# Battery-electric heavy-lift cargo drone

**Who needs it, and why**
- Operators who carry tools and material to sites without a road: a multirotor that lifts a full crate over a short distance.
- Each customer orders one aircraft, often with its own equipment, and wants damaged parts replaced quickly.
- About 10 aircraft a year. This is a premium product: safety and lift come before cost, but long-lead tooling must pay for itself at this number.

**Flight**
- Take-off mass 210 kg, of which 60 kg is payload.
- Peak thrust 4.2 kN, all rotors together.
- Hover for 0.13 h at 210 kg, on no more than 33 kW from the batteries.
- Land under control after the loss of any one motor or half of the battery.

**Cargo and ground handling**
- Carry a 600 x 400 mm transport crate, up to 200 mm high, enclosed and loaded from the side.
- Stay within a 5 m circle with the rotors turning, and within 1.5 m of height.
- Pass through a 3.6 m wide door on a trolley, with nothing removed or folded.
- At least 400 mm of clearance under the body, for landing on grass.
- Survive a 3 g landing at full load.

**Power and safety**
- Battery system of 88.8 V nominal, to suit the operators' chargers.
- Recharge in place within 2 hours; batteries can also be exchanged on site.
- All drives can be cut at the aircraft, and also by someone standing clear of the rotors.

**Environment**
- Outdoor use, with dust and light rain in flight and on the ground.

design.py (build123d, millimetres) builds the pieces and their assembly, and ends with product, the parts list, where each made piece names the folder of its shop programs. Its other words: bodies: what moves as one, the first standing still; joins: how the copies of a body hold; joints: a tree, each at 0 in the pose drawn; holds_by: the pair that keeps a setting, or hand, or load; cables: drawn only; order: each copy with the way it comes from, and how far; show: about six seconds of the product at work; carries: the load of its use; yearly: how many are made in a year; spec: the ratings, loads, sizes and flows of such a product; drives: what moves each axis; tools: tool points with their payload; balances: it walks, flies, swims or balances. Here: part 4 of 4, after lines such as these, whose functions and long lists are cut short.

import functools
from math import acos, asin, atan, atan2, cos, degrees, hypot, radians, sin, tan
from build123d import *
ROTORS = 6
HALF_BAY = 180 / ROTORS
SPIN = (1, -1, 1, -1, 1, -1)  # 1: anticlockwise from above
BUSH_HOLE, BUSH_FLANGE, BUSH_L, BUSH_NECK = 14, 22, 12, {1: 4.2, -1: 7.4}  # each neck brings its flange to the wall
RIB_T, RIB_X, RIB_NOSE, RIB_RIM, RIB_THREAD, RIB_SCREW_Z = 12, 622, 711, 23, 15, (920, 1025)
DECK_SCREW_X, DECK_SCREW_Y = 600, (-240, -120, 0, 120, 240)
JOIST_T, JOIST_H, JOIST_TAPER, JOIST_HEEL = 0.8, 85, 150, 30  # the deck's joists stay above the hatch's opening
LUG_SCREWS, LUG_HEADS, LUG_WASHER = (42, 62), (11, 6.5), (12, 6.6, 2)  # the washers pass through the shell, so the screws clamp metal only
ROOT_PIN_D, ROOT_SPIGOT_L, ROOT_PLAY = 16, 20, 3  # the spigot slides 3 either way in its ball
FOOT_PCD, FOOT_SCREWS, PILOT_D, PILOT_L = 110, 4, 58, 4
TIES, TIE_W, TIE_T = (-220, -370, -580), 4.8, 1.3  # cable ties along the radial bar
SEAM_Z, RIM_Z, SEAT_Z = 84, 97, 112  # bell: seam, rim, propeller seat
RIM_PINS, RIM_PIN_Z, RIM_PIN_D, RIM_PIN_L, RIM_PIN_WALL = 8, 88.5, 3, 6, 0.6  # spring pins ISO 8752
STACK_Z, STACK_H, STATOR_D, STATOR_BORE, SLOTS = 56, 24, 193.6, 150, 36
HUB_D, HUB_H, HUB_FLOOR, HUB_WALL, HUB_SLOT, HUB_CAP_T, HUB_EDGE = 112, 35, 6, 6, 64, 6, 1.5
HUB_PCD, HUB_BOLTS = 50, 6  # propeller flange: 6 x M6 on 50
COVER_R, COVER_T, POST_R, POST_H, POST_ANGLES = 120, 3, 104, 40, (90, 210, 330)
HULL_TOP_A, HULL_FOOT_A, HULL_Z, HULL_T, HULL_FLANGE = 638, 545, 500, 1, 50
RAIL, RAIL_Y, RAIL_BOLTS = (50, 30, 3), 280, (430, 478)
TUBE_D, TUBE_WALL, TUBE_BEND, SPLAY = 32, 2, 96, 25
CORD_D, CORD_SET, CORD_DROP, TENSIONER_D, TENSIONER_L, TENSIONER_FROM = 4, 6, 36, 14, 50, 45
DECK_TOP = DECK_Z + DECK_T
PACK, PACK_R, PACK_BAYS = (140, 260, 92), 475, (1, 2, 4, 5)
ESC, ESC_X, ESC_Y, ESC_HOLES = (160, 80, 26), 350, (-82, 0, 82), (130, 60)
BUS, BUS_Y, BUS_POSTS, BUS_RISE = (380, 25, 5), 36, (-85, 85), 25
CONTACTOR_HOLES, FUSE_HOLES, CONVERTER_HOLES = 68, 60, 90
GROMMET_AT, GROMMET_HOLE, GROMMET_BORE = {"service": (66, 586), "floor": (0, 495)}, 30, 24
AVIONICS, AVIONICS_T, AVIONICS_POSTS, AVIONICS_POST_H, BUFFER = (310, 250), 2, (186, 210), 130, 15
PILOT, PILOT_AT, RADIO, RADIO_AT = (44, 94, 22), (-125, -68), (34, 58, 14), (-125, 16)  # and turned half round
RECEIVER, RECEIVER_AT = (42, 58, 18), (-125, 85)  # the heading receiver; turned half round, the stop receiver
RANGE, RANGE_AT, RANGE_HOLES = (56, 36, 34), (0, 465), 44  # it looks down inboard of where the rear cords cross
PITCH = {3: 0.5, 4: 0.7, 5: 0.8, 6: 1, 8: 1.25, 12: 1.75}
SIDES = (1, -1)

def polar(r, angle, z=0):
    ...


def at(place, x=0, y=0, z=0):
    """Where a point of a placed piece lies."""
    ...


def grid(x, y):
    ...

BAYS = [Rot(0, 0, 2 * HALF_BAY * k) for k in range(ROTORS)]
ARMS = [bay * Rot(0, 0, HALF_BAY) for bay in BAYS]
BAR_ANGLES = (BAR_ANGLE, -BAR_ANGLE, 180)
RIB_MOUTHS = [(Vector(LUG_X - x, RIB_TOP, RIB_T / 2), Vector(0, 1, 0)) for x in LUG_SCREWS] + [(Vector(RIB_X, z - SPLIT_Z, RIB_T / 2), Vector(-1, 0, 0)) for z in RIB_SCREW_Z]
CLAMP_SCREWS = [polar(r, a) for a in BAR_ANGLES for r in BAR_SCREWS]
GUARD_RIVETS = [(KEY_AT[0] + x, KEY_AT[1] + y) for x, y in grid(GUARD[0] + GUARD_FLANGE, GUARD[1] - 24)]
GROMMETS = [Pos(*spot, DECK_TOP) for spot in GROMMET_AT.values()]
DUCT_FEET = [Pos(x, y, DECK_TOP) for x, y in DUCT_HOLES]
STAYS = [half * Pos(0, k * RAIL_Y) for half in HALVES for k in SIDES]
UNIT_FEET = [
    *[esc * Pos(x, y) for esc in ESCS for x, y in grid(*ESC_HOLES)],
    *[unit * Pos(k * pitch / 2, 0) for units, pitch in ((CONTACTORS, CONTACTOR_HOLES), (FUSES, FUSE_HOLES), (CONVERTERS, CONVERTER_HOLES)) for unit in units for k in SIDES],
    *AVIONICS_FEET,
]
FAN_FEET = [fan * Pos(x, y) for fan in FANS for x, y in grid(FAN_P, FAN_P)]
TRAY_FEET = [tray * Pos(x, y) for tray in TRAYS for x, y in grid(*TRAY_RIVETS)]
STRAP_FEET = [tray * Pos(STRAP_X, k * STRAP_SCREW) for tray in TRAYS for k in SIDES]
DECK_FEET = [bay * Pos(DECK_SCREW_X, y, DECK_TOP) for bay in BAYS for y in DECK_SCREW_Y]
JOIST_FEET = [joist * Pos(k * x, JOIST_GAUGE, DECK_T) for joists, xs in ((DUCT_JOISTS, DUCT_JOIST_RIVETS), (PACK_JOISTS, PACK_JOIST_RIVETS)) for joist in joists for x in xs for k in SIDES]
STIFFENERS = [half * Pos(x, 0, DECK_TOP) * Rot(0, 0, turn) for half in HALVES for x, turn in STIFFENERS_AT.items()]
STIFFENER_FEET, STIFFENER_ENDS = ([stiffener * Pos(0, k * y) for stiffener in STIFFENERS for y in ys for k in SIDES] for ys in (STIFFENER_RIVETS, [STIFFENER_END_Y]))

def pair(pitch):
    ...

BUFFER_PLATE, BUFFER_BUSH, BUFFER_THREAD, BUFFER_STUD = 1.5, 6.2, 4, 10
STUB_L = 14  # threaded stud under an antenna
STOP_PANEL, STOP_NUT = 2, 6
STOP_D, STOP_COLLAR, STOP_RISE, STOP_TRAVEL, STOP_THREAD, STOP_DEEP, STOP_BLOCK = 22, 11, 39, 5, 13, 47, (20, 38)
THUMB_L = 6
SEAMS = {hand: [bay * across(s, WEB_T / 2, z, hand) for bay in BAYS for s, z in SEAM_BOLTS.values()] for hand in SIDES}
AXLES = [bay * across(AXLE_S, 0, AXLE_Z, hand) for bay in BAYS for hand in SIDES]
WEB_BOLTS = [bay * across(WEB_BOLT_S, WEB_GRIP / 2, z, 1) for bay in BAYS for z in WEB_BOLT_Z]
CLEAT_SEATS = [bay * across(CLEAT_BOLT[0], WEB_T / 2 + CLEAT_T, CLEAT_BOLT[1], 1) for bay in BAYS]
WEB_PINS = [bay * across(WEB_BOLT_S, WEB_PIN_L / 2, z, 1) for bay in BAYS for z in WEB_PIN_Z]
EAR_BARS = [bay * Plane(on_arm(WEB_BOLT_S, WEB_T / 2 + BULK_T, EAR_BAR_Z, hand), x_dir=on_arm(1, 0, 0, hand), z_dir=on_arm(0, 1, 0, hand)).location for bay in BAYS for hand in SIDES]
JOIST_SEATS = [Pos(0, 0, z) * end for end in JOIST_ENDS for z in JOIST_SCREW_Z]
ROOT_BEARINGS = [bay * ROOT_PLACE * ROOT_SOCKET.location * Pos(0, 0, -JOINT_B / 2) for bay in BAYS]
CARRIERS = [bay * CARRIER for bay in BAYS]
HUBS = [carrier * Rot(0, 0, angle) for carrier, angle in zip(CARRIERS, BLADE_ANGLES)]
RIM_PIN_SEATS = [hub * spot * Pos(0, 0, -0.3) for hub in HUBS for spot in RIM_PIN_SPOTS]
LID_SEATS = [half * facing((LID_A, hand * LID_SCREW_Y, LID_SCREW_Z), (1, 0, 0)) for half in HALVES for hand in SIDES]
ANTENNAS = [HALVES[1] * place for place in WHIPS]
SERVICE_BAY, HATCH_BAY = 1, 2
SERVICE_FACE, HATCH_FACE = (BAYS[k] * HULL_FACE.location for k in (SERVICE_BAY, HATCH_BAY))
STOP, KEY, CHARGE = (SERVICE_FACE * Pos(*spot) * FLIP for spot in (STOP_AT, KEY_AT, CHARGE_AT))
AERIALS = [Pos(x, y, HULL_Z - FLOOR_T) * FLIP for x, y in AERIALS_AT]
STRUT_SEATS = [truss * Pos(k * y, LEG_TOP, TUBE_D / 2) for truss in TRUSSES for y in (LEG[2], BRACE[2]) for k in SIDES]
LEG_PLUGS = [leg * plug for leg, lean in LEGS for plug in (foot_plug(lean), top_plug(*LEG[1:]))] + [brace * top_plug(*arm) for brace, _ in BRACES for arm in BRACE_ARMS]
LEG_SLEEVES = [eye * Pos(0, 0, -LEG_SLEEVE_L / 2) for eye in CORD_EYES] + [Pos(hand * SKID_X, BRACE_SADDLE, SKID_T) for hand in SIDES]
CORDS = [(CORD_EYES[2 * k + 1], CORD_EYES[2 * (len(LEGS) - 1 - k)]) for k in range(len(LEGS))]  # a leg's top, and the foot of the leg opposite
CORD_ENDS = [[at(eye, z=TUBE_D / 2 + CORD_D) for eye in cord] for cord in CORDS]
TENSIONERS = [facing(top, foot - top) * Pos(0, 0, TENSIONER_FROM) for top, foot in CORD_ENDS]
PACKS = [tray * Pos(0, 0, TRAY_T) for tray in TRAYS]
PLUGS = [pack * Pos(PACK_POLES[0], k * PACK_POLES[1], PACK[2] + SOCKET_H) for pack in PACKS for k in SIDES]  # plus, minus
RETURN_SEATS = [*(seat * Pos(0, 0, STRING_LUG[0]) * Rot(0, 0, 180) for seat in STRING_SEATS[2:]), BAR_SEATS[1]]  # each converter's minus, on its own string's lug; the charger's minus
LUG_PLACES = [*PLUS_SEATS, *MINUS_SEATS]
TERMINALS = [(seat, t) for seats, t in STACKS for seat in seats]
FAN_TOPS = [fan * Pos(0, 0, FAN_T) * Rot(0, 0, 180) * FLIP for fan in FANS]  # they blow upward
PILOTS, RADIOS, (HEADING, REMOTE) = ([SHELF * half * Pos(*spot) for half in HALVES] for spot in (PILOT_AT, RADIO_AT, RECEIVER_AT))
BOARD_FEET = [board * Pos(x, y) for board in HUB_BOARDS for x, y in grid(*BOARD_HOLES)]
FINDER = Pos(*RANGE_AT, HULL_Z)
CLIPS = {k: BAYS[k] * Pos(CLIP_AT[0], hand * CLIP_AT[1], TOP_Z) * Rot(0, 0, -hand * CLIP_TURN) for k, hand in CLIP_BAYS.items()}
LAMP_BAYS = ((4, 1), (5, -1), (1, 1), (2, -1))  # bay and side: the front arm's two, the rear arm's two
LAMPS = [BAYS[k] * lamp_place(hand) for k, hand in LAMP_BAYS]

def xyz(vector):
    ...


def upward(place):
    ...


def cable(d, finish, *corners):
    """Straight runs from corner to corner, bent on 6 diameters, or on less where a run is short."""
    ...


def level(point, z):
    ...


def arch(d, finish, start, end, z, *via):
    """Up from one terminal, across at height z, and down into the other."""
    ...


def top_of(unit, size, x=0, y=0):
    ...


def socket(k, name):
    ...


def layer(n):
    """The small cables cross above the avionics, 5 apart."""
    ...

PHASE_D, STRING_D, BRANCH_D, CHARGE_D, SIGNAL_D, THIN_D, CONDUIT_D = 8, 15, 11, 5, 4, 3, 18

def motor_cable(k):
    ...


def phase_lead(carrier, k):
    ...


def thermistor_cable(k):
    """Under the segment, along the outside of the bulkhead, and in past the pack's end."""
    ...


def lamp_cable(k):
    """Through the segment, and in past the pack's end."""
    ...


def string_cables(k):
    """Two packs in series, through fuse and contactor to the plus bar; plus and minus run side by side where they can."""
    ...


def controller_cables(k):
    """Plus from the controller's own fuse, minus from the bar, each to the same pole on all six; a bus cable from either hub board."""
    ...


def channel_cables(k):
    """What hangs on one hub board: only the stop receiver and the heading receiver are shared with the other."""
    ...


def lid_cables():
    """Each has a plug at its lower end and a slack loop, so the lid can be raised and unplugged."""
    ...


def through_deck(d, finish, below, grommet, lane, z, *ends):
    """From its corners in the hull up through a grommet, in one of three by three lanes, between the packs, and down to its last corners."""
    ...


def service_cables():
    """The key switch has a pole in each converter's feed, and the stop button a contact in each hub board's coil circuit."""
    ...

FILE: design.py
def floor_cables():
    """Rangefinder and radio antennas; an armoured conduit takes them through the hold."""
    starts = [top_of(FINDER, RANGE), *(at(aerial, z=-STUB_L) for aerial in AERIALS)]
    ends = [socket(1, "sensor 2"), *(top_of(radio, RADIO, 0, 18) for radio in RADIOS), top_of(REMOTE, RECEIVER, -10)]
    mouth = Vector(*GROMMET_AT["floor"], HULL_Z + RANGE[2] + 50)
    leads = [through_deck(THIN_D, "black rubber", [start, level(start, mouth.Z - 20)], "floor", lane, layer(14 + lane // 2), end) for lane, start, end in zip((1, 5, 3, 7), starts, ends)]
    return [*leads, cable(CONDUIT_D, "grey rubber", mouth, level(mouth, DECK_TOP))]


def cord_loop(eye, toward, over):
    """From the cord's end through a leg's sleeve, back over the tube, and spliced into the cord."""
    r, start = TUBE_D / 2 + CORD_D / 2, at(eye, z=TUBE_D / 2 + CORD_D)
    round_tube = [at(eye, 0, over * r * sin(a) / cos(radians(22.5)), -r * cos(a) / cos(radians(22.5))) for a in map(radians, (22.5, 67.5, 112.5))]
    return [start, at(eye, z=-r), *round_tube, start + (toward - start).normalized() * (TENSIONER_FROM - 10)]


def cord(k):
    """13 kN polyethylene braid that keeps the legs from spreading."""
    (top, foot), (high, low) = CORDS[k], CORD_ENDS[k]
    top_loop, foot_loop = (cord_loop(eye, toward, 1 if at(eye, y=1).Z > eye.position.Z else -1) for eye, toward in ((top, low), (foot, high)))
    return cable(CORD_D, "#c2304a fabric", *top_loop[::-1], *foot_loop)


# ================================================================ the product
def named(name, numbers):
    return [f"{name}-{k + 1}" for k in numbers]


def share(k, each):
    return range(k * each, (k + 1) * each)


def put(copies, way=None, travel=0):
    return {"put": copies, "from": xyz(Vector(way).normalized()), "travel": travel} if way else {"put": copies}


def fit(name, places, travel, numbers=None, sign=1):
    """Each copy comes along its own axis; those that come the same way share a step."""
    ways = {}
    for k in range(len(places)) if numbers is None else numbers:
        ways.setdefault(tuple(xyz(upward(places[k]) * sign)), []).append(k)
    return [put(named(name, together), way, travel) for way, together in ways.items()]


def group(name, *steps):
    return {"group": name, "steps": list(steps)}


ABOVE, BELOW, ALL = (0, 0, 1), (0, 0, -1), range(ROTORS)
PAST_JOISTS = JOIST_H + 15
PANELS = named("Hull panel", range(ROTORS - 2))
PANELS[SERVICE_BAY:SERVICE_BAY] = ["Service panel-1", "Hatch panel-1"]
# each tube, and the numbers of its plugs and of its sleeves; the first three stand on the right skid
STRUTS = [(name, share(i, 2), sleeves) for name, i, sleeves in (("Right leg-1", 0, (0, 1)), ("Left leg-1", 1, (2, 3)), ("Right brace-1", 4, (8,)), ("Right leg-2", 2, (4, 5)), ("Left leg-2", 3, (6, 7)), ("Left brace-1", 5, (9,)))]
PROPELLERS = [f"{'Propeller' if SPIN[k] > 0 else 'Clockwise propeller'}-{k // 2 + 1}" for k in ALL]
BARS = [(f"Side bar-{2 * k + 1}", f"Side bar-{2 * k + 2}", f"Radial bar-{k + 1}") for k in ALL]
FITTINGS = [(f"Left tip fitting-{k + 1}", f"Right tip fitting-{k + 1}", f"Root fitting-{k + 1}") for k in ALL]
STOP_PARTS, KEY_PARTS = ["Stop button body-1", "Stop button head-1"], ["Key switch body-1", "Key switch lock-1"]
BUSHES = {-1: ("Plain bush", "Tapped bush"), 1: ("Upper plain bush", "Upper tapped bush")}


def outward(k):
    return polar(1, 2 * HALF_BAY * k)


def hull_steps():
    """The nuts are pressed in once all is welded. The switch guard goes sideways behind a cleat."""
    inside, stays = upward(SERVICE_FACE), range(len(STAYS))
    return [
        put(["Hull floor-1"]), *[put([PANELS[k]], outward(k) + Vector(ABOVE), 100) for k in ALL], put(named("Payload rail", range(2)), ABOVE, 400),
        *[put([f"Corner cleat-{k + 1}"], at(arm, -1), 60) for k, arm in enumerate(ARMS)],
        *[{"put": named("Deck nut", share(k, len(DECK_SCREW_Y))), "path": [[0, 0, -10], xyz(outward(k) * -60), [0, 0, 60]]} for k in ALL], put(named("Hatch nut", range(4)), upward(HATCH_FACE), 100),
        *[step for k in stays for step in (group(f"stay {k + 1}", put([f"Hull stay-{k + 1}"]), put([f"Stay nut-{k + 1}"], BELOW, 10)), put([f"@stay {k + 1}"], ABOVE, 400))],
        put(named("Leg gusset", stays), BELOW, 80), put(named("Rail bolt", range(8)), ABOVE, 60), put(named("Rail nut", range(8)), BELOW, 20),
        put(["Rangefinder-1"], ABOVE, 100), put(named("Rangefinder screw", range(2)) + named("Radio antenna", range(len(AERIALS))), BELOW, 20), put(named("Radio antenna nut", range(len(AERIALS))), ABOVE, 20),
        put(STOP_PARTS, -inside, 30), put(KEY_PARTS, -inside, 30), put(["Charging socket-1"], -inside, 50),
        put(["Stop button nut-1", "Key switch nut-1", "Charging socket nut-1"], inside, 100), put(["Stop button contacts-1", "Key switch contacts-1"], inside, 100),
        {"put": ["Switch guard-1"], "path": [xyz(at(BAYS[SERVICE_BAY], y=-10) + inside * 5), xyz(inside * 100)]}, put(named("Guard rivet", range(len(GUARD_RIVETS))), -inside, 15),
    ]


def gear_steps(k):
    seats = share(k, 4)
    return [
        *[group(tube, put([tube]), *fit("Leg plug", LEG_PLUGS, 80, plugs), *fit("Leg sleeve", LEG_SLEEVES, 40, sleeves)) for tube, plugs, sleeves in STRUTS[3 * k:3 * k + 3]],
        group(f"gear {k + 1}", put([f"Skid-{k + 1}"]), *[put([f"@{STRUTS[i][0]}"], ABOVE, 60) for i in share(k, 3)], put(named("Saddle", share(k, 3)), ABOVE, 45),
              put(named("Saddle screw", share(k, 6)) + named("Foot bolt", share(k, 3)), BELOW, 60), put(named("Saddle nut", share(k, 6)) + named("Foot nut", share(k, 3)), ABOVE, 20)),
        put([f"@gear {k + 1}"], outward(3 * k), 100), *fit("Leg bolt", STRUT_SEATS, 60, seats), *fit("Leg nut", STRUT_SEATS, 20, seats, -1),
    ]


def busbar_steps(k):
    bolts = [i for i, (seat, _) in enumerate(TERMINALS) if (seat.position.Y > 0) == k]
    parts = named("String lug", share(k, 2)) + (named("Cable lug", range(ROTORS, len(LUG_PLACES))) if k else named("Branch fuse", ALL))
    returns = [put(named("Return lug", range(len(RETURN_SEATS))), ABOVE, 35)] if k else []
    terminals = [put(parts, ABOVE, 35), *returns, put(named("Terminal bolt", bolts), ABOVE, 45), put(named("Terminal nut", bolts), BELOW, 20)]
    return [group(f"busbar {k + 1}", put([f"Busbar-{k + 1}"]), *terminals), put([f"@busbar {k + 1}"], ABOVE, 140)]


def deck_steps():
    packs, duct_feet, board_feet = range(len(PACKS)), range(len(DUCT_FEET)), range(len(BOARD_FEET))
    trays = [step for k in packs for step in (group(f"tray {k + 1}", put([f"Pack tray-{k + 1}"]), put(named("Tray nut", share(k, 2)), BELOW, 10)), put([f"@tray {k + 1}"], ABOVE, 40))]
    avionics = [f"{unit}-{k}" for unit in ("Hub board", "Flight controller", "Radio") for k in (1, 2)] + ["Heading receiver-1", "Stop receiver-1"]
    return [
        put(["Deck-1"]), put(named("Duct nut", duct_feet) + named("Grommet", range(len(GROMMETS))), ABOVE, 10), *trays, put(named("Tray rivet", range(len(TRAY_FEET))), ABOVE, 15),
        put(named("Duct joist", range(2)) + named("Pack joist", range(2)), BELOW, 50), put(named("Joist rivet", range(len(JOIST_FEET))), ABOVE, 40), put(named("Deck stiffener", range(len(STIFFENERS))), ABOVE, 40),
        put(named("Stiffener end rivet", range(len(STIFFENER_ENDS))), ABOVE, 40), put(named("Stiffener rivet", range(len(STIFFENER_FEET))), BELOW, PAST_JOISTS),
        put(named("Motor controller", ALL) + [f"{unit}-{k}" for unit in ("Contactor", "Fuse", "Converter") for k in (1, 2)] + named("Avionics post", range(4)) + named("Insulator", range(4)) + named("Fuse post", ALL), ABOVE, 100),
        *[put([f"Fan frame-{k}", f"Fan rotor-{k}", f"Fan leads-{k}"], ABOVE, 80) for k in (1, 2)],
        put(named("Unit screw", range(len(UNIT_FEET))) + named("Insulator screw", range(4)) + named("Fuse post screw", ALL) + named("Fan screw", range(len(FAN_FEET))), BELOW, PAST_JOISTS),
        put(named("Fan guard", range(2)), ABOVE, 20), put(named("Fan screw", share(1, len(FAN_FEET))), ABOVE, 20), put(["Air duct-1"], BELOW, PAST_JOISTS), put(named("Duct screw", duct_feet), BELOW, PAST_JOISTS),
        *[step for k in range(2) for step in busbar_steps(k)], put(named("Cable lug", ALL), ABOVE, 140), put(named("Busbar screw", range(4)) + named("Fuse bolt", ALL), ABOVE, 140),
        *[put([f"Buffer foot-{k}", f"Buffer rubber-{k}", f"Buffer head-{k}"], ABOVE, 30) for k in range(1, 5)],
        group("avionics", put(["Avionics tray-1"]), put(named("Board standoff", board_feet), BELOW, 15), put(avionics, ABOVE, 40), put(named("Board screw", board_feet), ABOVE, 15)),
        put(["@avionics"], ABOVE, 40), put(named("Buffer screw", range(4)), ABOVE, 50),
    ]


def ring_steps():
    """The webs stand by their tabs in the deck and by their eyes on a jig; each bulkhead slides in between two of them like a wedge."""
    steps = [put(named("Arm web", ALL), ABOVE, 50)]
    for k in ALL:
        own = [] if k in PACK_BAYS else share(k // 3, 2)
        brackets = [group(f"bracket {i + 1}", put([f"Lid bracket-{i + 1}"]), put([f"Bracket nut-{i + 1}"], -outward(k), 10)) for i in own]
        riveted = [step for i in own for step in (put([f"@bracket {i + 1}"], ABOVE, 50), put(named("Bracket rivet", share(i, 2)), ABOVE, 15))]
        steps += [*brackets, group(f"bulkhead {k + 1}", put([f"Bulkhead-{k + 1}"]), *fit("Ear bar", EAR_BARS, 20, share(k, 2)), *riveted),
                  {"put": [f"@bulkhead {k + 1}"], "path": [xyz(outward(k) * 30), [0, 0, 260]]}]
    return steps + [*fit("Web pin", WEB_PINS, 30), *fit("Web bolt", WEB_BOLTS, 40), *fit("Web nut", WEB_BOLTS, 15, sign=-1), put(named("Deck screw", range(len(DECK_FEET))), ABOVE, 30),
                    *fit("Cleat bolt", CLEAT_SEATS, 25), *fit("Cleat nut", CLEAT_SEATS, 15, sign=-1), *fit("Joist screw", JOIST_SEATS, 50), *fit("Joist nut", JOIST_SEATS, 30, sign=-1)]


def segment_steps(k):
    def bushes(side):
        return [put([f"{name}-{k + 1}"], upward(SEAMS[hand][2 * k]), 14) for name, hand in zip(BUSHES[side], SIDES)]

    return [
        group(f"belly {k + 1}", put([f"Lower shell-{k + 1}"]), *bushes(-1)),
        group(f"segment {k + 1}", put([f"Upper shell-{k + 1}"]), *bushes(1), put([f"Root rib-{k + 1}"], BELOW, 60), put([f"@belly {k + 1}"], BELOW, 150),
              put(named("Rib spacer", share(k, 2)), -outward(k), 30), put(named("Lug washer", share(k, 2)), ABOVE, 10)),
        put([f"@segment {k + 1}"], outward(k), 1100), put(named("Rib screw", share(k, 2)), -outward(k), 75),
    ]


def tip_steps(k):
    """The stud is keyed into the first sleeve on the bench; the second sleeve is screwed onto it by its hexagon."""
    first, second = 2 * k, (2 * k + 3) % len(AXLES)
    way = upward(AXLES[first])
    return [
        group(f"axle {k + 1}", put([f"Tip sleeve-{first + 1}"]), put([f"Tip stud-{k + 1}"], -way, 30)), put([f"@axle {k + 1}"], way, 160),
        put([f"Tip sleeve-{second + 1}"], -way, 140), put([f"Tip shim-{first + 1}"], way, 10), put([f"Tip shim-{second + 1}"], -way, 10),
    ]


def motor_steps(k):
    n, axis = k + 1, upward(CARRIERS[k])
    lower, upper = ([f"Bearing outer ring-{i + 1}", f"Bearing inner ring-{i + 1}"] for i in share(k, 2))
    steps = [
        group(f"rotor {n}", put([f"Rotor bell-{n}"]), put([f"Motor shaft-{n}"], axis, 80), put([f"Flux ring-{n}"], -axis, 50), *fit("Rim pin", RIM_PIN_SEATS, 10, share(k, RIM_PINS)), put([f"Magnet ring-{n}"], -axis, 50)),
        group(f"motor {n}", put([f"Stator carrier-{n}"]), put([f"Stator core-{n}", f"Stator winding-{n}"], axis, 50), put(upper, -axis, 60), put([f"Inner spacer-{n}"], -axis, 50), put(lower, -axis, 30),
              put([f"@rotor {n}"], axis, 70), put([f"Shaft cap-{n}"], -axis, 20), put([f"Shaft screw-{n}"], -axis, 30), put([f"Wave washer-{n}"], -axis, 30), put([f"Motor plate-{n}"], -axis, 30), put(named("Motor screw", share(k, FOOT_SCREWS)), -axis, 25)),
    ]
    ways = [at(CARRIERS[k], *polar(1, angle)) - CARRIERS[k].position for angle in BAR_ANGLES]
    for i, way in enumerate(ways):
        steps.append(group(f"bar {3 * k + i + 1}", put([BARS[k][i]]), put(named("Bar sleeve", share(3 * k + i, 2)), axis, 90), put([FITTINGS[k][i]], way, 80), *fit("Root bearing", ROOT_BEARINGS, 20, [k] * (i == 2))))
    return steps + [
        group(f"carrier {n}", put([f"Motor ring-{n}"]), *[put([f"@bar {3 * k + i + 1}"], way, 90) for i, way in enumerate(ways)], put([f"@motor {n}"], axis, 40),
              put([f"Clamp plate-{n}"], -axis, 20), put(named("Clamp screw", share(k, len(CLAMP_SCREWS))), -axis, 100), put([f"Cable splice-{n}"], -axis, 30), {"put": named("Cable tie", share(k, len(TIES))), "in_place": "tied"}),
        put([f"@carrier {n}"], ABOVE, 150), *fit("Tip washer", AXLES, 50, share(k, 2)), *fit("Tip bolt", AXLES, 70, share(k, 2)),
        group(f"lug {n}", put([f"Root lug-{n}"]), put([f"Root pin-{n}"], -outward(k), 100)),
        {"put": [f"@lug {n}"], "path": [xyz(outward(k) * -(ROOT_SPIGOT_L + 8)), [0, 0, 80]]}, put(named("Lug screw", share(k, len(LUG_SCREWS))), ABOVE, 60),
    ]


def pack_steps():
    packs = range(len(PACKS))
    clamps = [step for k in packs for step in (group(f"clamp {k + 1}", put([f"Pack clamp-{k + 1}"]), put([f"Pack pad-{k + 1}"], BELOW, 100)), put([f"@clamp {k + 1}"], ABOVE, 220))]
    return [put(named("Battery pack", packs), ABOVE, 220), *clamps, put(named("Pack screw", range(len(STRAP_FEET))) + named("Pack plug", range(len(PLUGS))), ABOVE, 200)]


def lid_steps():
    return [
        put(["Right lid half-1"]), put(["Left lid half-1"], (-1, 0, 0), 50), put(["Crown-1"], ABOVE, 20), *[put([f"Hood-{k + 1}"], outward(3 * k), 50) for k in range(2)],
        put(["Satellite antenna-1"] + named("Cover post", range(3)), ABOVE, 30), put(["Satellite antenna nut-1"] + named("Post screw", range(3)), BELOW, 25),
        put(["Antenna cover-1"], ABOVE, 20), put(named("Post screw", range(3, 6)), ABOVE, 20),
        *[group(f"stub {k + 1}", put([f"Stub antenna-{k + 1}"]), put([f"Stub antenna nut-{k + 3}"], -upward(antenna), 20)) for k, antenna in enumerate(ANTENNAS)],
        *[put([f"@stub {k + 1}"], upward(antenna), 25) for k, antenna in enumerate(ANTENNAS)], *fit("Stub antenna nut", ANTENNAS, 20, sign=-1),
    ]


def propeller_steps(k):
    axis = upward(CARRIERS[k])
    return [put([f"Hub cup-{k + 1}"], axis, 30), put([PROPELLERS[k]], axis, 50), put([f"Hub cap-{k + 1}"], axis, 20), put(named("Propeller bolt", share(k, HUB_BOLTS)), axis, 65)]


def thread(d, start, end, male=False, pitch=None):
    return {"male": male, "d": d, "pitch": pitch or PITCH[d], "from": xyz(start), "to": xyz(end)}


def feet_threads(feet):
    return [thread(4, (x, y, 0), (x, y, 9)) for x, y in feet]


def post_threads(d, length):
    deep = min(12, length / 2 - 2)
    return [thread(d, (0, 0, 0), (0, 0, deep)), thread(d, (0, 0, length), (0, 0, length - deep))]

def made(material, finish, *names, **words):
    return {name: {"folder": name.lower().replace(" ", "_"), "material": material, "finish": finish, **words} for name in names}


def bought(what, material, finish, grams, **words):
    return {"bought": what, "material": material, "finish": finish, "grams": grams, **words}


def standard(what, *names):
    return {name: {"bought": what} for name in names}


BAR_STOCK, SHEET = "aluminium 6061-T6", "aluminium 5052-H32"
MOTOR = "frameless outrunner motor 203 x 24, 36 slots, 42 poles, 40 rpm/V, 150 A rated, 16 kW peak, with thermistor"
FAN = "axial fan 120 x 120 x 38, 12 V 1.6 A, 260 m3/h, 180 Pa"
STOP_BUTTON = "emergency stop button 22 mm, 30 mm head, twist release, 2 NC"
KEY_SWITCH = "panel key switch 22 mm, 2 positions, maintained, 2 NO, 125 V DC 1.1 A"
CHARGING_SOCKET = "touch-proof panel socket 22 mm with cap, 3 poles, 250 V 40 A"
PANEL_THREAD, PANEL_NUT = [thread(STOP_D, (0, 0, -0.5), (0, 0, -STOP_THREAD), True, 1.5)], [thread(STOP_D, (0, 0, -STOP_PANEL), (0, 0, -STOP_PANEL - STOP_NUT), pitch=1.5)]
STUB_THREAD = [thread(6, (0, 0, 0), (0, 0, -STUB_L), True)]
RUBBER_BUFFER = "rubber buffer mount 15 x 15 M4, stud 10 mm and tapped hole"
THUMB_SCREW = bought("knurled thumb screw M5 x 6, with collar and locking patch, head 20 x 11.5", "stainless steel 303", "stainless steel", 14.5, threads=[thread(5, (0, 0, 0), (0, 0, -THUMB_L), True)])
RATED_TORQUE, PEAK_TORQUE, TOP_RPM, PAYLOAD, TAKE_OFF, PEAK_THRUST = 35, 55, 2700, 60, 210, 700

product = {
    "name": "Heavy-lift hexacopter",
    "yearly": 10,
    "pieces": {
        **made("PC", "#2e3033 plastic", "Upper shell", "Lower shell"),
        **made(BAR_STOCK, "#1a1a1c anodised aluminium", "Side bar", "Radial bar", "Arm web"),
        **made(BAR_STOCK, "#2e3033 anodised aluminium", "Root lug"),
        **made(BAR_STOCK, "#c4c6c8 anodised aluminium", "Root pin"),
        **made(BAR_STOCK, "#a5301c anodised aluminium", "Hub cup", "Hub cap"),
        **made(BAR_STOCK, "aluminium", "Plain bush", "Upper plain bush", "Bar sleeve", "Rib spacer", "Left tip fitting", "Right tip fitting", "Root fitting", "Motor ring", "Clamp plate", "Inner spacer", "Shaft cap",
               "Ear bar", "Leg plug", "Leg sleeve", "Payload rail", "Right leg", "Left leg", "Right brace", "Left brace"),
        **made(BAR_STOCK, "aluminium", "Tapped bush", "Upper tapped bush", threads=[thread(6, (0, 0, 0), (0, 0, BUSH_L))]),
        **made(BAR_STOCK, "aluminium", "Root rib", threads=[thread(6, mouth, mouth - way * RIB_THREAD) for mouth, way in RIB_MOUTHS]),
        **made(BAR_STOCK, "aluminium", "Tip sleeve", "Motor plate", "Stator carrier", "Rotor bell"),
        **made("mild steel S235", "nickel", "Flux ring"),
        **made("alloy steel 42CrMo4", "steel", "Motor shaft"),
        **made(SHEET, "aluminium", "Bulkhead", "Deck", "Hull panel", "Hatch panel", "Hull floor", "Cargo hatch", "Leg gusset", "Skid", "Saddle", "Right lid half", "Left lid half", "Crown", "Hood", "Lid bracket",
               "Service panel", "Switch guard", "Hull stay", "Corner cleat", "Air duct", "Tip shim", "Lug washer", "Pack tray", "Pack clamp", "Avionics tray", "Duct joist", "Pack joist", "Deck stiffener"),
        **made("phenolic laminate", "black plastic", "Antenna cover"),
        **made("foam", "black foam", "Lid gasket", "Pack pad", "Lamp pad"),
        **made("copper", "tin", "Busbar"),
        **made("FR4", "green plastic", "Hub board"),
        "Propeller": bought("carbon propeller 55 x 19 in, anticlockwise, 6 x M6 on 50", "carbon fibre laminate", "#2a2c30 plastic", 1000),
        "Clockwise propeller": bought("carbon propeller 55 x 19 in, clockwise, 6 x M6 on 50", "carbon fibre laminate", "#2a2c30 plastic", 1000),
        "Stator core": bought(MOTOR, "electrical steel M270-35A", "dark grey paint", 1330),
        "Stator winding": bought(MOTOR, "copper", "copper", 720),
        "Magnet ring": bought(MOTOR, "neodymium magnet", "nickel", 390),
        **standard("BEARING 6005", "Bearing inner ring", "Bearing outer ring"),
        "Wave washer": bought("wave spring washer for bearing 6204, 46.6 x 39.2 x 0.6, 90 N", "spring steel", "bright steel", 2.3, flexible=True),
        "Root bearing": bought("spherical plain bearing GE 12 UK, 12 x 22 x 10, PTFE lined, tilts 10 degrees", "bearing steel 100Cr6", "steel", 17),
        "Battery pack": bought("lithium battery pack 12S 44.4 V 30 Ah, 15C continuous, 25C for 30 s, with handle, balancing protection board (BMS) on isolated CAN and thermistor", "lithium cells in a case", "dark blue plastic", 7000),
        "Pack plug": bought("keyed single-pole battery plug 14 mm, 500 A, 1000 A for 60 s, touch-proof", "copper in pa66", "orange plastic", 70),
        "Motor controller": bought("brushless motor controller (ESC) 120 V 300 A on a finned heat sink, two isolated CAN ports", "aluminium case", "dark grey paint", 750, threads=feet_threads(grid(*ESC_HOLES))),
        "Contactor": bought("sealed DC contactor 500 A, 1000 A for 60 s, 750 V, coil 12 V 3 W, with precharge and auxiliary contact", "pa66", "black plastic", 460, threads=feet_threads(pair(CONTACTOR_HOLES))),
        "Fuse": bought("slow fuse 450 A 125 V DC, 700 A for 60 s, in a covered holder with fused taps of 2 A and 25 A", "pa66", "black plastic", 220, threads=feet_threads(pair(FUSE_HOLES))),
        "Branch fuse": bought("fast bolted fuse 250 A 150 V DC, breaks 20 kA, M8", "ceramic, copper blades", "white plastic", 60),
        "Converter": bought("isolated DC/DC converter 60-120 V to 12 V 8 A", "aluminium case", "aluminium", 250, threads=feet_threads(pair(CONVERTER_HOLES))),
        "Cable lug": bought("right-angle cable lug 35 mm2, M8", "copper", "tin", 20),
        "String lug": bought("right-angle cable lug 70 mm2, M8", "copper", "tin", 45),
        "Return lug": bought("right-angle cable lug 2.5 to 6 mm2, M8", "copper", "tin", 5),
        "Insulator": bought("busbar insulator 22 x 25, M6", "glass-filled polyester", "red plastic", 25, threads=post_threads(6, BUS_RISE)),
        "Fuse post": bought("busbar insulator 22 x 30, M8", "glass-filled polyester", "red plastic", 32, threads=post_threads(8, BUS_RISE + BUS[2])),
        "Grommet": bought("quick-fit rubber grommet for a 30 mm hole, 30 x 24, 1.5 mm panel", "rubber", "black rubber", 4, flexible=True),
        "Avionics post": bought("hexagon standoff M4 x 130, female-female, aluminium", "aluminium", "aluminium", 19, threads=post_threads(4, AVIONICS_POST_H)),
        "Cover post": bought("hexagon standoff M5 x 40, female-female, aluminium", "aluminium", "aluminium", 5, threads=post_threads(5, POST_H)),
        "Buffer foot": bought(RUBBER_BUFFER, "zinc steel", "zinc steel", 2.9, threads=[thread(4, (0, 0, 0), (0, 0, -BUFFER_STUD), True)]),
        "Buffer rubber": bought(RUBBER_BUFFER, "rubber", "black rubber", 2.4, flexible=True),
        "Buffer head": bought(RUBBER_BUFFER, "zinc steel", "zinc steel", 2.3, threads=[thread(4, (0, 0, BUFFER), (0, 0, BUFFER - BUFFER_THREAD))]),
        "Flight controller": bought("flight controller 5 V 3 W with gyroscopes and barometer, two CAN buses, link to its twin", "abs", "black plastic", 75),
        "Radio": bought("command and telemetry radio 5 V 1 W", "aluminium case", "aluminium", 25),
        "Rangefinder": bought("laser rangefinder 5 V 1 W, CAN bus", "abs", "black plastic", 50, threads=feet_threads(pair(RANGE_HOLES))),
        "Heading receiver": bought("two-antenna satellite receiver for position and heading, 5 V 1 W, two CAN ports", "aluminium case", "aluminium", 50),
        "Stop receiver": bought("radio emergency stop receiver 12 V 1 W with its hand transmitter, two channels of 1 NC", "abs", "yellow plastic", 70),
        "Satellite antenna": bought("satellite antenna with built-in receiver, 5 V 1 W, CAN bus, through-hole M12", "abs", "black plastic", 90, threads=[thread(12, (0, 0, 0), (0, 0, -STUB_L), True)]),
        "Stub antenna": bought("helical satellite antenna on a bulkhead socket", "abs", "black plastic", 20, threads=STUB_THREAD),
        "Radio antenna": bought("stub antenna 868 MHz on a bulkhead socket", "abs", "black plastic", 20, threads=STUB_THREAD),
        "Lamp": bought("LED position lamp 12 V 1.5 W, white", "pc", "white plastic", 25),
        "Cable splice": bought("three-way heat-shrink cable breakout with bullet connectors", "polyolefin", "black rubber", 60),
        "Rim pin": bought("slotted spring pin ISO 8752 3 x 6, heavy duty, 6.32 kN", "spring steel", "oiled spring steel", 0.2),
        "Web pin": bought("slotted spring pin ISO 8752 8 x 24, heavy duty, 42.76 kN", "spring steel", "zinc steel", 5.6),
        "Cord tensioner": bought("wedge cord tensioner for 4 mm line, 8 kN", "stainless steel 316", "black paint", 38),
        "Cable clip": bought("adhesive cable tie mount 20 x 20, with its tie", "pa66", "black plastic", 2),
        "Cable tie": bought("cable tie 4.8 x 300, nylon, 220 N", "pa66", "black plastic", 2, flexible=True),
        "Fan frame": bought(FAN, "pbt, glass-filled", "black plastic", 180),
        "Fan rotor": bought(FAN, "pbt, glass-filled", "dark grey plastic", 124),
        "Fan guard": bought("wire finger guard for a 120 mm fan", "steel wire", "chrome", 42),
        "Fan leads": bought(FAN, "copper wire in pvc", "red plastic", 0.2),
        "Stop button body": bought(STOP_BUTTON, "pa6", "black plastic", 14, threads=PANEL_THREAD),
        "Stop button head": bought(STOP_BUTTON, "pa6", "red plastic", 9),
        "Stop button nut": bought(STOP_BUTTON, "pa6", "grey plastic", 4, threads=PANEL_NUT),
        "Stop button contacts": bought(STOP_BUTTON, "pa6", "grey plastic", 28),
        "Key switch body": bought(KEY_SWITCH, "pa6", "black plastic", 12, threads=PANEL_THREAD),
        "Key switch lock": bought(KEY_SWITCH, "zinc alloy", "chrome", 24),
        "Key switch nut": bought(KEY_SWITCH, "pa6", "grey plastic", 4, threads=PANEL_NUT),
        "Key switch contacts": bought(KEY_SWITCH, "pa6", "grey plastic", 28),
        "Charging socket": bought(CHARGING_SOCKET, "pa66", "black plastic", 40, threads=PANEL_THREAD),
        "Charging socket nut": bought(CHARGING_SOCKET, "pa66", "grey plastic", 4, threads=PANEL_NUT),
        "Hatch screw": THUMB_SCREW,
        "Pack screw": THUMB_SCREW,
        **standard("CLINCH M5", "Hatch nut", "Deck nut", "Tray nut", "Bracket nut", "Stay nut", "Duct nut"),
        **standard("STANDOFF M3x8", "Board standoff"),
        **standard("RIVET 4x2", "Guard rivet"),
        **standard("RIVET 4x2.3", "Joist rivet", "Stiffener rivet"),
        **standard("RIVET 4x2.5", "Tray rivet"),
        **standard("RIVET 4x3.1", "Stiffener end rivet"),
        **standard("RIVET 4x4", "Bracket rivet"),
        **standard("TAPPING 5.5x9.5", "Fan screw"),
        **standard("ISO4026 M12x50", "Tip stud"),
        **standard("ISO7089 M12", "Tip washer"),
        **standard("ISO4762 M5x10", "Deck screw", "Stay screw", "Post screw"),
        **standard("ISO4762 M5x16", "Motor screw"),
        **standard("ISO4762 M6x30", "Seam screw"),
        **standard("ISO4762 M6x35", "Web bolt"),
        **standard("ISO4762 M6x40", "Lug screw"),
        **standard("ISO4762 M6x65", "Rib screw"),
        **standard("ISO4762 M6x90", "Clamp screw"),
        **standard("ISO4762 M8x25", "Shaft screw"),
        **standard("ISO4762 M12x45", "Tip bolt"),
        **standard("ISO7380 M3x6", "Board screw"),
        **standard("ISO7380 M4x5", "Buffer screw"),
        **standard("ISO7380 M4x8", "Unit screw", "Rangefinder screw"),
        **standard("ISO7380 M4x10", "Joist screw"),
        **standard("ISO7380 M5x8", "Lid screw", "Duct screw"),
        **standard("ISO7380 M6x10", "Insulator screw"),
        **standard("ISO7380 M6x12", "Busbar screw"),
        **standard("ISO7380 M8x12", "Fuse post screw"),
        **standard("ISO10642 M5x16", "Saddle screw"),
        **standard("ISO10642 M6x50", "Foot bolt"),
        **standard("ISO4017 M6x16", "Cleat bolt"),
        **standard("ISO4017 M6x55", "Propeller bolt"),
        **standard("ISO4017 M8x16", "Fuse bolt"),
        **standard("ISO4017 M8x20", "Terminal bolt"),
        **standard("ISO4017 M8x25", "Rail bolt"),
        **standard("ISO4017 M8x50", "Leg bolt"),
        **standard("ISO10511 M4", "Joist nut"),
        **standard("ISO7040 M5", "Saddle nut"),
        **standard("ISO7040 M6", "Web nut", "Cleat nut", "Foot nut"),
        **standard("ISO7040 M8", "Rail nut", "Leg nut", "Terminal nut"),
        **standard("ISO4035 M6", "Stub antenna nut", "Radio antenna nut"),
        **standard("ISO4035 M12", "Satellite antenna nut"),
    },
    "bodies": {
        "airframe": ["Deck-1"],
        **{f"rotor {k + 1}": [f"{name}-{k + 1}" for name in ("Rotor bell", "Flux ring", "Magnet ring", "Motor shaft", "Inner spacer", "Shaft cap", "Shaft screw", "Hub cup", "Hub cap")]
           + [PROPELLERS[k]] + named("Bearing inner ring", share(k, 2)) + named("Propeller bolt", share(k, HUB_BOLTS)) + named("Rim pin", share(k, RIM_PINS)) for k in ALL},
        **{f"fan {k}": [f"Fan rotor-{k}"] for k in (1, 2)},
        "stop button": ["Stop button head-1"],
        "key": ["Key switch lock-1"],
    },
    # Screws in tapped holes and clinch nuts have a dry locking patch, which the joins don't list; no liquid threadlocker, which would craze the shells
    "joins": [
        *[[PANELS[k], other, "weld"] for k in ALL for other in (PANELS[k - 1], "Hull floor-1")],
        *[[f"Corner cleat-{k + 1}", PANELS[i % ROTORS], "weld"] for k in ALL for i in (k, k + 1)],
        *[[f"Deck nut-{i + 1}", PANELS[k], "press"] for k in ALL for i in share(k, len(DECK_SCREW_Y))],
        *[[nut, "Hatch panel-1", "press"] for nut in named("Hatch nut", range(4))],
        *[[rail, other, "weld"] for rail in named("Payload rail", range(2)) for other in (PANELS[0], PANELS[3], "Hull floor-1")],
        *[[insert, tube, "glue"] for tube, plugs, sleeves in STRUTS for insert in named("Leg plug", plugs) + named("Leg sleeve", sleeves)],
        *[[f"Stay nut-{k + 1}", f"Hull stay-{k + 1}", "press"] for k in range(len(STAYS))],
        *[[nut, "Deck-1", "press"] for nut in named("Duct nut", range(len(DUCT_FEET)))],
        *[[f"Tray nut-{i + 1}", f"Pack tray-{i // 2 + 1}", "press"] for i in range(len(STRAP_FEET))],
        *[[f"Pack plug-{i + 1}", f"Battery pack-{i // 2 + 1}", "press"] for i in range(len(PLUGS))],  # each plug latches in its socket and lets go at a button
        *[[f"Pack pad-{k + 1}", f"Pack clamp-{k + 1}", "glue"] for k in range(len(PACKS))],
        *[[post, "Avionics tray-1", "press"] for post in named("Board standoff", range(len(BOARD_FEET)))],
        *[[unit, "Avionics tray-1", "glue"] for unit in (*named("Flight controller", range(2)), *named("Radio", range(2)), "Heading receiver-1", "Stop receiver-1")],  # on double-sided tape
        *[[f"Upper shell-{k + 1}", f"Lower shell-{k + 1}", "glue"] for k in ALL],
        *[[f"Root rib-{k + 1}", other, "glue"] for k in ALL for other in (f"Upper shell-{k + 1}", *named("Lug washer", share(k, 2)))],
        *[[f"{shell} shell-{k + 1}", other, "glue"] for k in ALL for i, (shell, side) in enumerate((("Lower", -1), ("Upper", 1))) for other in (*(f"{bush}-{k + 1}" for bush in BUSHES[side]), f"Rib spacer-{2 * k + i + 1}")],
        *[[f"Ear bar-{i + 1}", f"Bulkhead-{i // 2 + 1}", "glue"] for i in range(len(EAR_BARS))],
        *[[f"Web pin-{i + 1}", f"Arm web-{i // 2 + 1}", "press"] for i in range(len(WEB_PINS))],
        *[[f"Tip shim-{i + 1}", f"Tip sleeve-{i + 1}", "glue"] for i in range(len(AXLES))],
        *[[f"Lamp pad-{i + 1}", other, "glue"] for i, (k, _) in enumerate(LAMP_BAYS) for other in (f"Lamp-{i + 1}", f"Lower shell-{k + 1}")],
        *[[f"Cable clip-{i + 1}", f"Upper shell-{k + 1}", "glue"] for i, k in enumerate(CLIPS)],
        *[[f"Lid gasket-{i + 1}", f"Upper shell-{k + 1}", "glue"] for i, k in enumerate(PACK_BAYS)],
        *[[BARS[k][i], other, "glue"] for k in ALL for i in range(3) for other in (FITTINGS[k][i], f"Motor ring-{k + 1}", *named("Bar sleeve", share(3 * k + i, 2)))],
        *[[tie, BARS[k][2], "tie"] for k in ALL for tie in named("Cable tie", share(k, len(TIES)))],
        *[[f"Cable tie-{k * len(TIES) + 1}", f"Cable splice-{k + 1}", "clamp"] for k in ALL],
        *[[f"{a}-{k + 1}", f"{b}-{k + 1}", how] for k in ALL for a, b, how in (("Stator core", "Stator carrier", "glue"), ("Motor shaft", "Rotor bell", "press"), ("Flux ring", "Rotor bell", "press"), ("Magnet ring", "Flux ring", "glue"),
                                                                              ("Root pin", "Root lug", "glue"), ("Root bearing", "Root fitting", "press"))],
        *[[f"Rim pin-{i + 1}", f"{seat}-{k + 1}", "press"] for k in ALL for i in share(k, RIM_PINS) for seat in ("Rotor bell", "Flux ring")],
        *[[f"Bearing inner ring-{i + 1}", f"Motor shaft-{i // 2 + 1}", "press"] for i in range(2 * ROTORS)],
        *[[f"Bearing outer ring-{2 * k + 2}", f"Stator carrier-{k + 1}", "glue"] for k in ALL],
        *[[f"Bracket nut-{k}", f"Lid bracket-{k}", "press"] for k in range(1, 5)],
        ["Right lid half-1", "Left lid half-1", "weld"],
        *[[f"{side} lid half-1", other, "weld"] for k, side in enumerate(("Right", "Left")) for other in ("Crown-1", f"Hood-{k + 1}")],
    ],
    "joints": [
        *[{"name": f"rotor {k + 1}", "type": "hinge", "on": "airframe", "moves": f"rotor {k + 1}", "at": xyz(at(CARRIERS[k], z=STACK_Z)), "axis": xyz(upward(CARRIERS[k]))} for k in ALL],
        *[{"name": f"fan {k + 1}", "type": "hinge", "on": "airframe", "moves": f"fan {k + 1}", "at": xyz(fan.position), "axis": list(ABOVE)} for k, fan in enumerate(FAN_TOPS)],
        {"name": "stop", "type": "slide", "on": "airframe", "moves": "stop button", "at": xyz(at(STOP, z=STOP_RISE)), "axis": xyz(-upward(STOP)), "range": [0, STOP_TRAVEL], "holds_by": STOP_PARTS},
        {"name": "key", "type": "hinge", "on": "airframe", "moves": "key", "at": xyz(KEY.position), "axis": xyz(upward(KEY)), "range": [0, 90], "holds_by": KEY_PARTS},
    ],
    "drives": [{"joint": f"rotor {k + 1}", "by": [f"Stator core-{k + 1}", f"Magnet ring-{k + 1}"], "rated": RATED_TORQUE, "peak": PEAK_TORQUE, "speed": 6 * TOP_RPM, "brake": False} for k in ALL],
    "tools": [{"on": "Payload rail-1", "at": [0, 0, HULL_Z + RAIL[1]], "payload_kg": PAYLOAD}],
    "balances": True,  # it flies
    # Rails
    #   88.8 V, 80 V under load; 410 A in hover, 1300 A peak for 10 s: two strings of two packs. Each feeds the busbars through its 450 A fuse and its contactor,
    #     on 70 mm2 silicone cable (470 A) and 500 A plugs: 205 A in hover, 650 A peak. One string alone bears the hover.
    #   12 V, 8 A, twice: a converter on each string, from the fuse holder's 2 A tap through one pole of the key switch, to that string's own hub board, which draws 3 A.
    #     Its minus (2.5 mm2) has a lug of its own, on that string's minus terminal.
    #     With the key off, both contactors are open and nothing draws current.
    #   5 V, twice on each board: 2 A for its flight controller and radio (0.8 A), and 1 A for its sensors and packs (0.5 A). Every branch has its own fuse.
    #   Charging, 101 V, 20 A a string: the socket's two plus poles go to the fuse holders' 25 A taps, its minus to a lug of its own on the minus bar (6 mm2).
    # Loads and inputs
    #   Controllers, 68 A in hover, 217 A peak: a 250 A fuse each, on 35 mm2 silicone cable (290 A), so a shorted one drops out alone. The fans hold them 45 K above the air.
    #   Motors, phase current 105 A in hover, 147 A rated, 230 A peak: orange cable 3 x 16 mm2, thin-wall, 200 C (150 A); splice; three leads. No brakes; no encoders (sensorless).
    #   Winding thermistors: white cable to the motor's controller. Each controller has a CAN cable to either hub board.
    #   Contactors: each coil is fed by its own board through one contact of the stop button and one of the radio stop receiver, which so cut all six drives, the second from outside the rotors.
    #     A pulse from the flight controller closes it, and its auxiliary contact then holds it: a controller's reset doesn't open it, and releasing a stop doesn't close it.
    #   Heading: from the two stub antennas on the lid, 660 apart, by coaxial cables to the heading receiver; no compass, which the power cables would blind.
    #   Sensor bus of each board: heading receiver and its two packs' protection boards; the crown's receiver on one, the rangefinder on the other. The flight controllers share these by their link.
    #   Fan and two lamps: sockets of each board. Radios and stop receiver: coaxial cables to the antennas under the floor.
    # The cells float from the airframe. The small plugs, the busbars' sleeves and boots, and the ties inside the body aren't drawn
    "cables": [
        *[motor_cable(k) for k in ALL],
        *[phase_lead(carrier, k) for carrier in CARRIERS for k in range(3)],
        *[thermistor_cable(k) for k in ALL],
        *[lead for k in ALL for lead in controller_cables(k)],
        *[lead for k in range(2) for lead in (*string_cables(k), *channel_cables(k))],
        *[lamp_cable(k) for k in range(len(LAMPS))],
        arch(THIN_D, "grey rubber", *(top_of(pilot, PILOT, 10, 34) for pilot in PILOTS), layer(3)),
        *lid_cables(), *service_cables(), *floor_cables(),
        *[cord(k) for k in range(len(CORDS))],
    ],
    "order": [
        *hull_steps(),
        *[step for k in range(2) for step in gear_steps(k)], *fit("Cord tensioner", TENSIONERS, 20),
        group("deck", *deck_steps()), put(["@deck"], ABOVE, PAST_JOISTS), put(named("Stay screw", range(len(STAYS))), ABOVE, 30),
        *ring_steps(),
        *[step for k in ALL for step in segment_steps(k)],
        *fit("Seam screw", SEAMS[1], 200),
        *[step for k in ALL for step in tip_steps(k)],
        *fit("Lamp pad", LAMPS, 20), *fit("Lamp", LAMPS, 20), put(named("Cable clip", range(len(CLIPS))), ABOVE, 20),
        *[step for k in ALL for step in motor_steps(k)],
        *pack_steps(),
        put(named("Lid gasket", range(len(PACK_BAYS))), ABOVE, 60),
        group("lid", *lid_steps()), put(["@lid"], ABOVE, 200), *fit("Lid screw", LID_SEATS, 200),
        put(["Cargo hatch-1"], -upward(HATCH_FACE), 40), put(named("Hatch screw", range(4)), -upward(HATCH_FACE), 25),
        *[step for k in ALL for step in propeller_steps(k)],
    ],
    "show": [
        {"move": {"key": 90}, "seconds": 0.5},
        {"move": {f"rotor {k + 1}": 180 * SPIN[k] for k in ALL}, "seconds": 1.5},
        {"light": True, "seconds": 0.5},
        {"move": {**{f"rotor {k + 1}": 1800 * SPIN[k] for k in ALL}, "fan 1": 2880, "fan 2": 2880}, "seconds": 4, "steady": True},
        {"move": {"stop": STOP_TRAVEL}, "seconds": 0.5},
    ],
    "carries": [{"on": named("Payload rail", range(2)), "newtons": round(PAYLOAD * 9.81)}],
    "spec": {
        "size": [3242, 3599, 1338],
        "grams": 1000 * (TAKE_OFF - PAYLOAD),
        "loads": [{"on": f"Hub cap-{k + 1}", "newtons": PEAK_THRUST, "way": xyz(upward(hub)), "at": xyz(at(hub, z=SEAT_Z + HUB_H + HUB_CAP_T))} for k, hub in enumerate(HUBS)],
        "volts": 88.8,
        "watts": 33000,  # in hover, at take-off mass
        "run_hours": 0.13,
    },
}
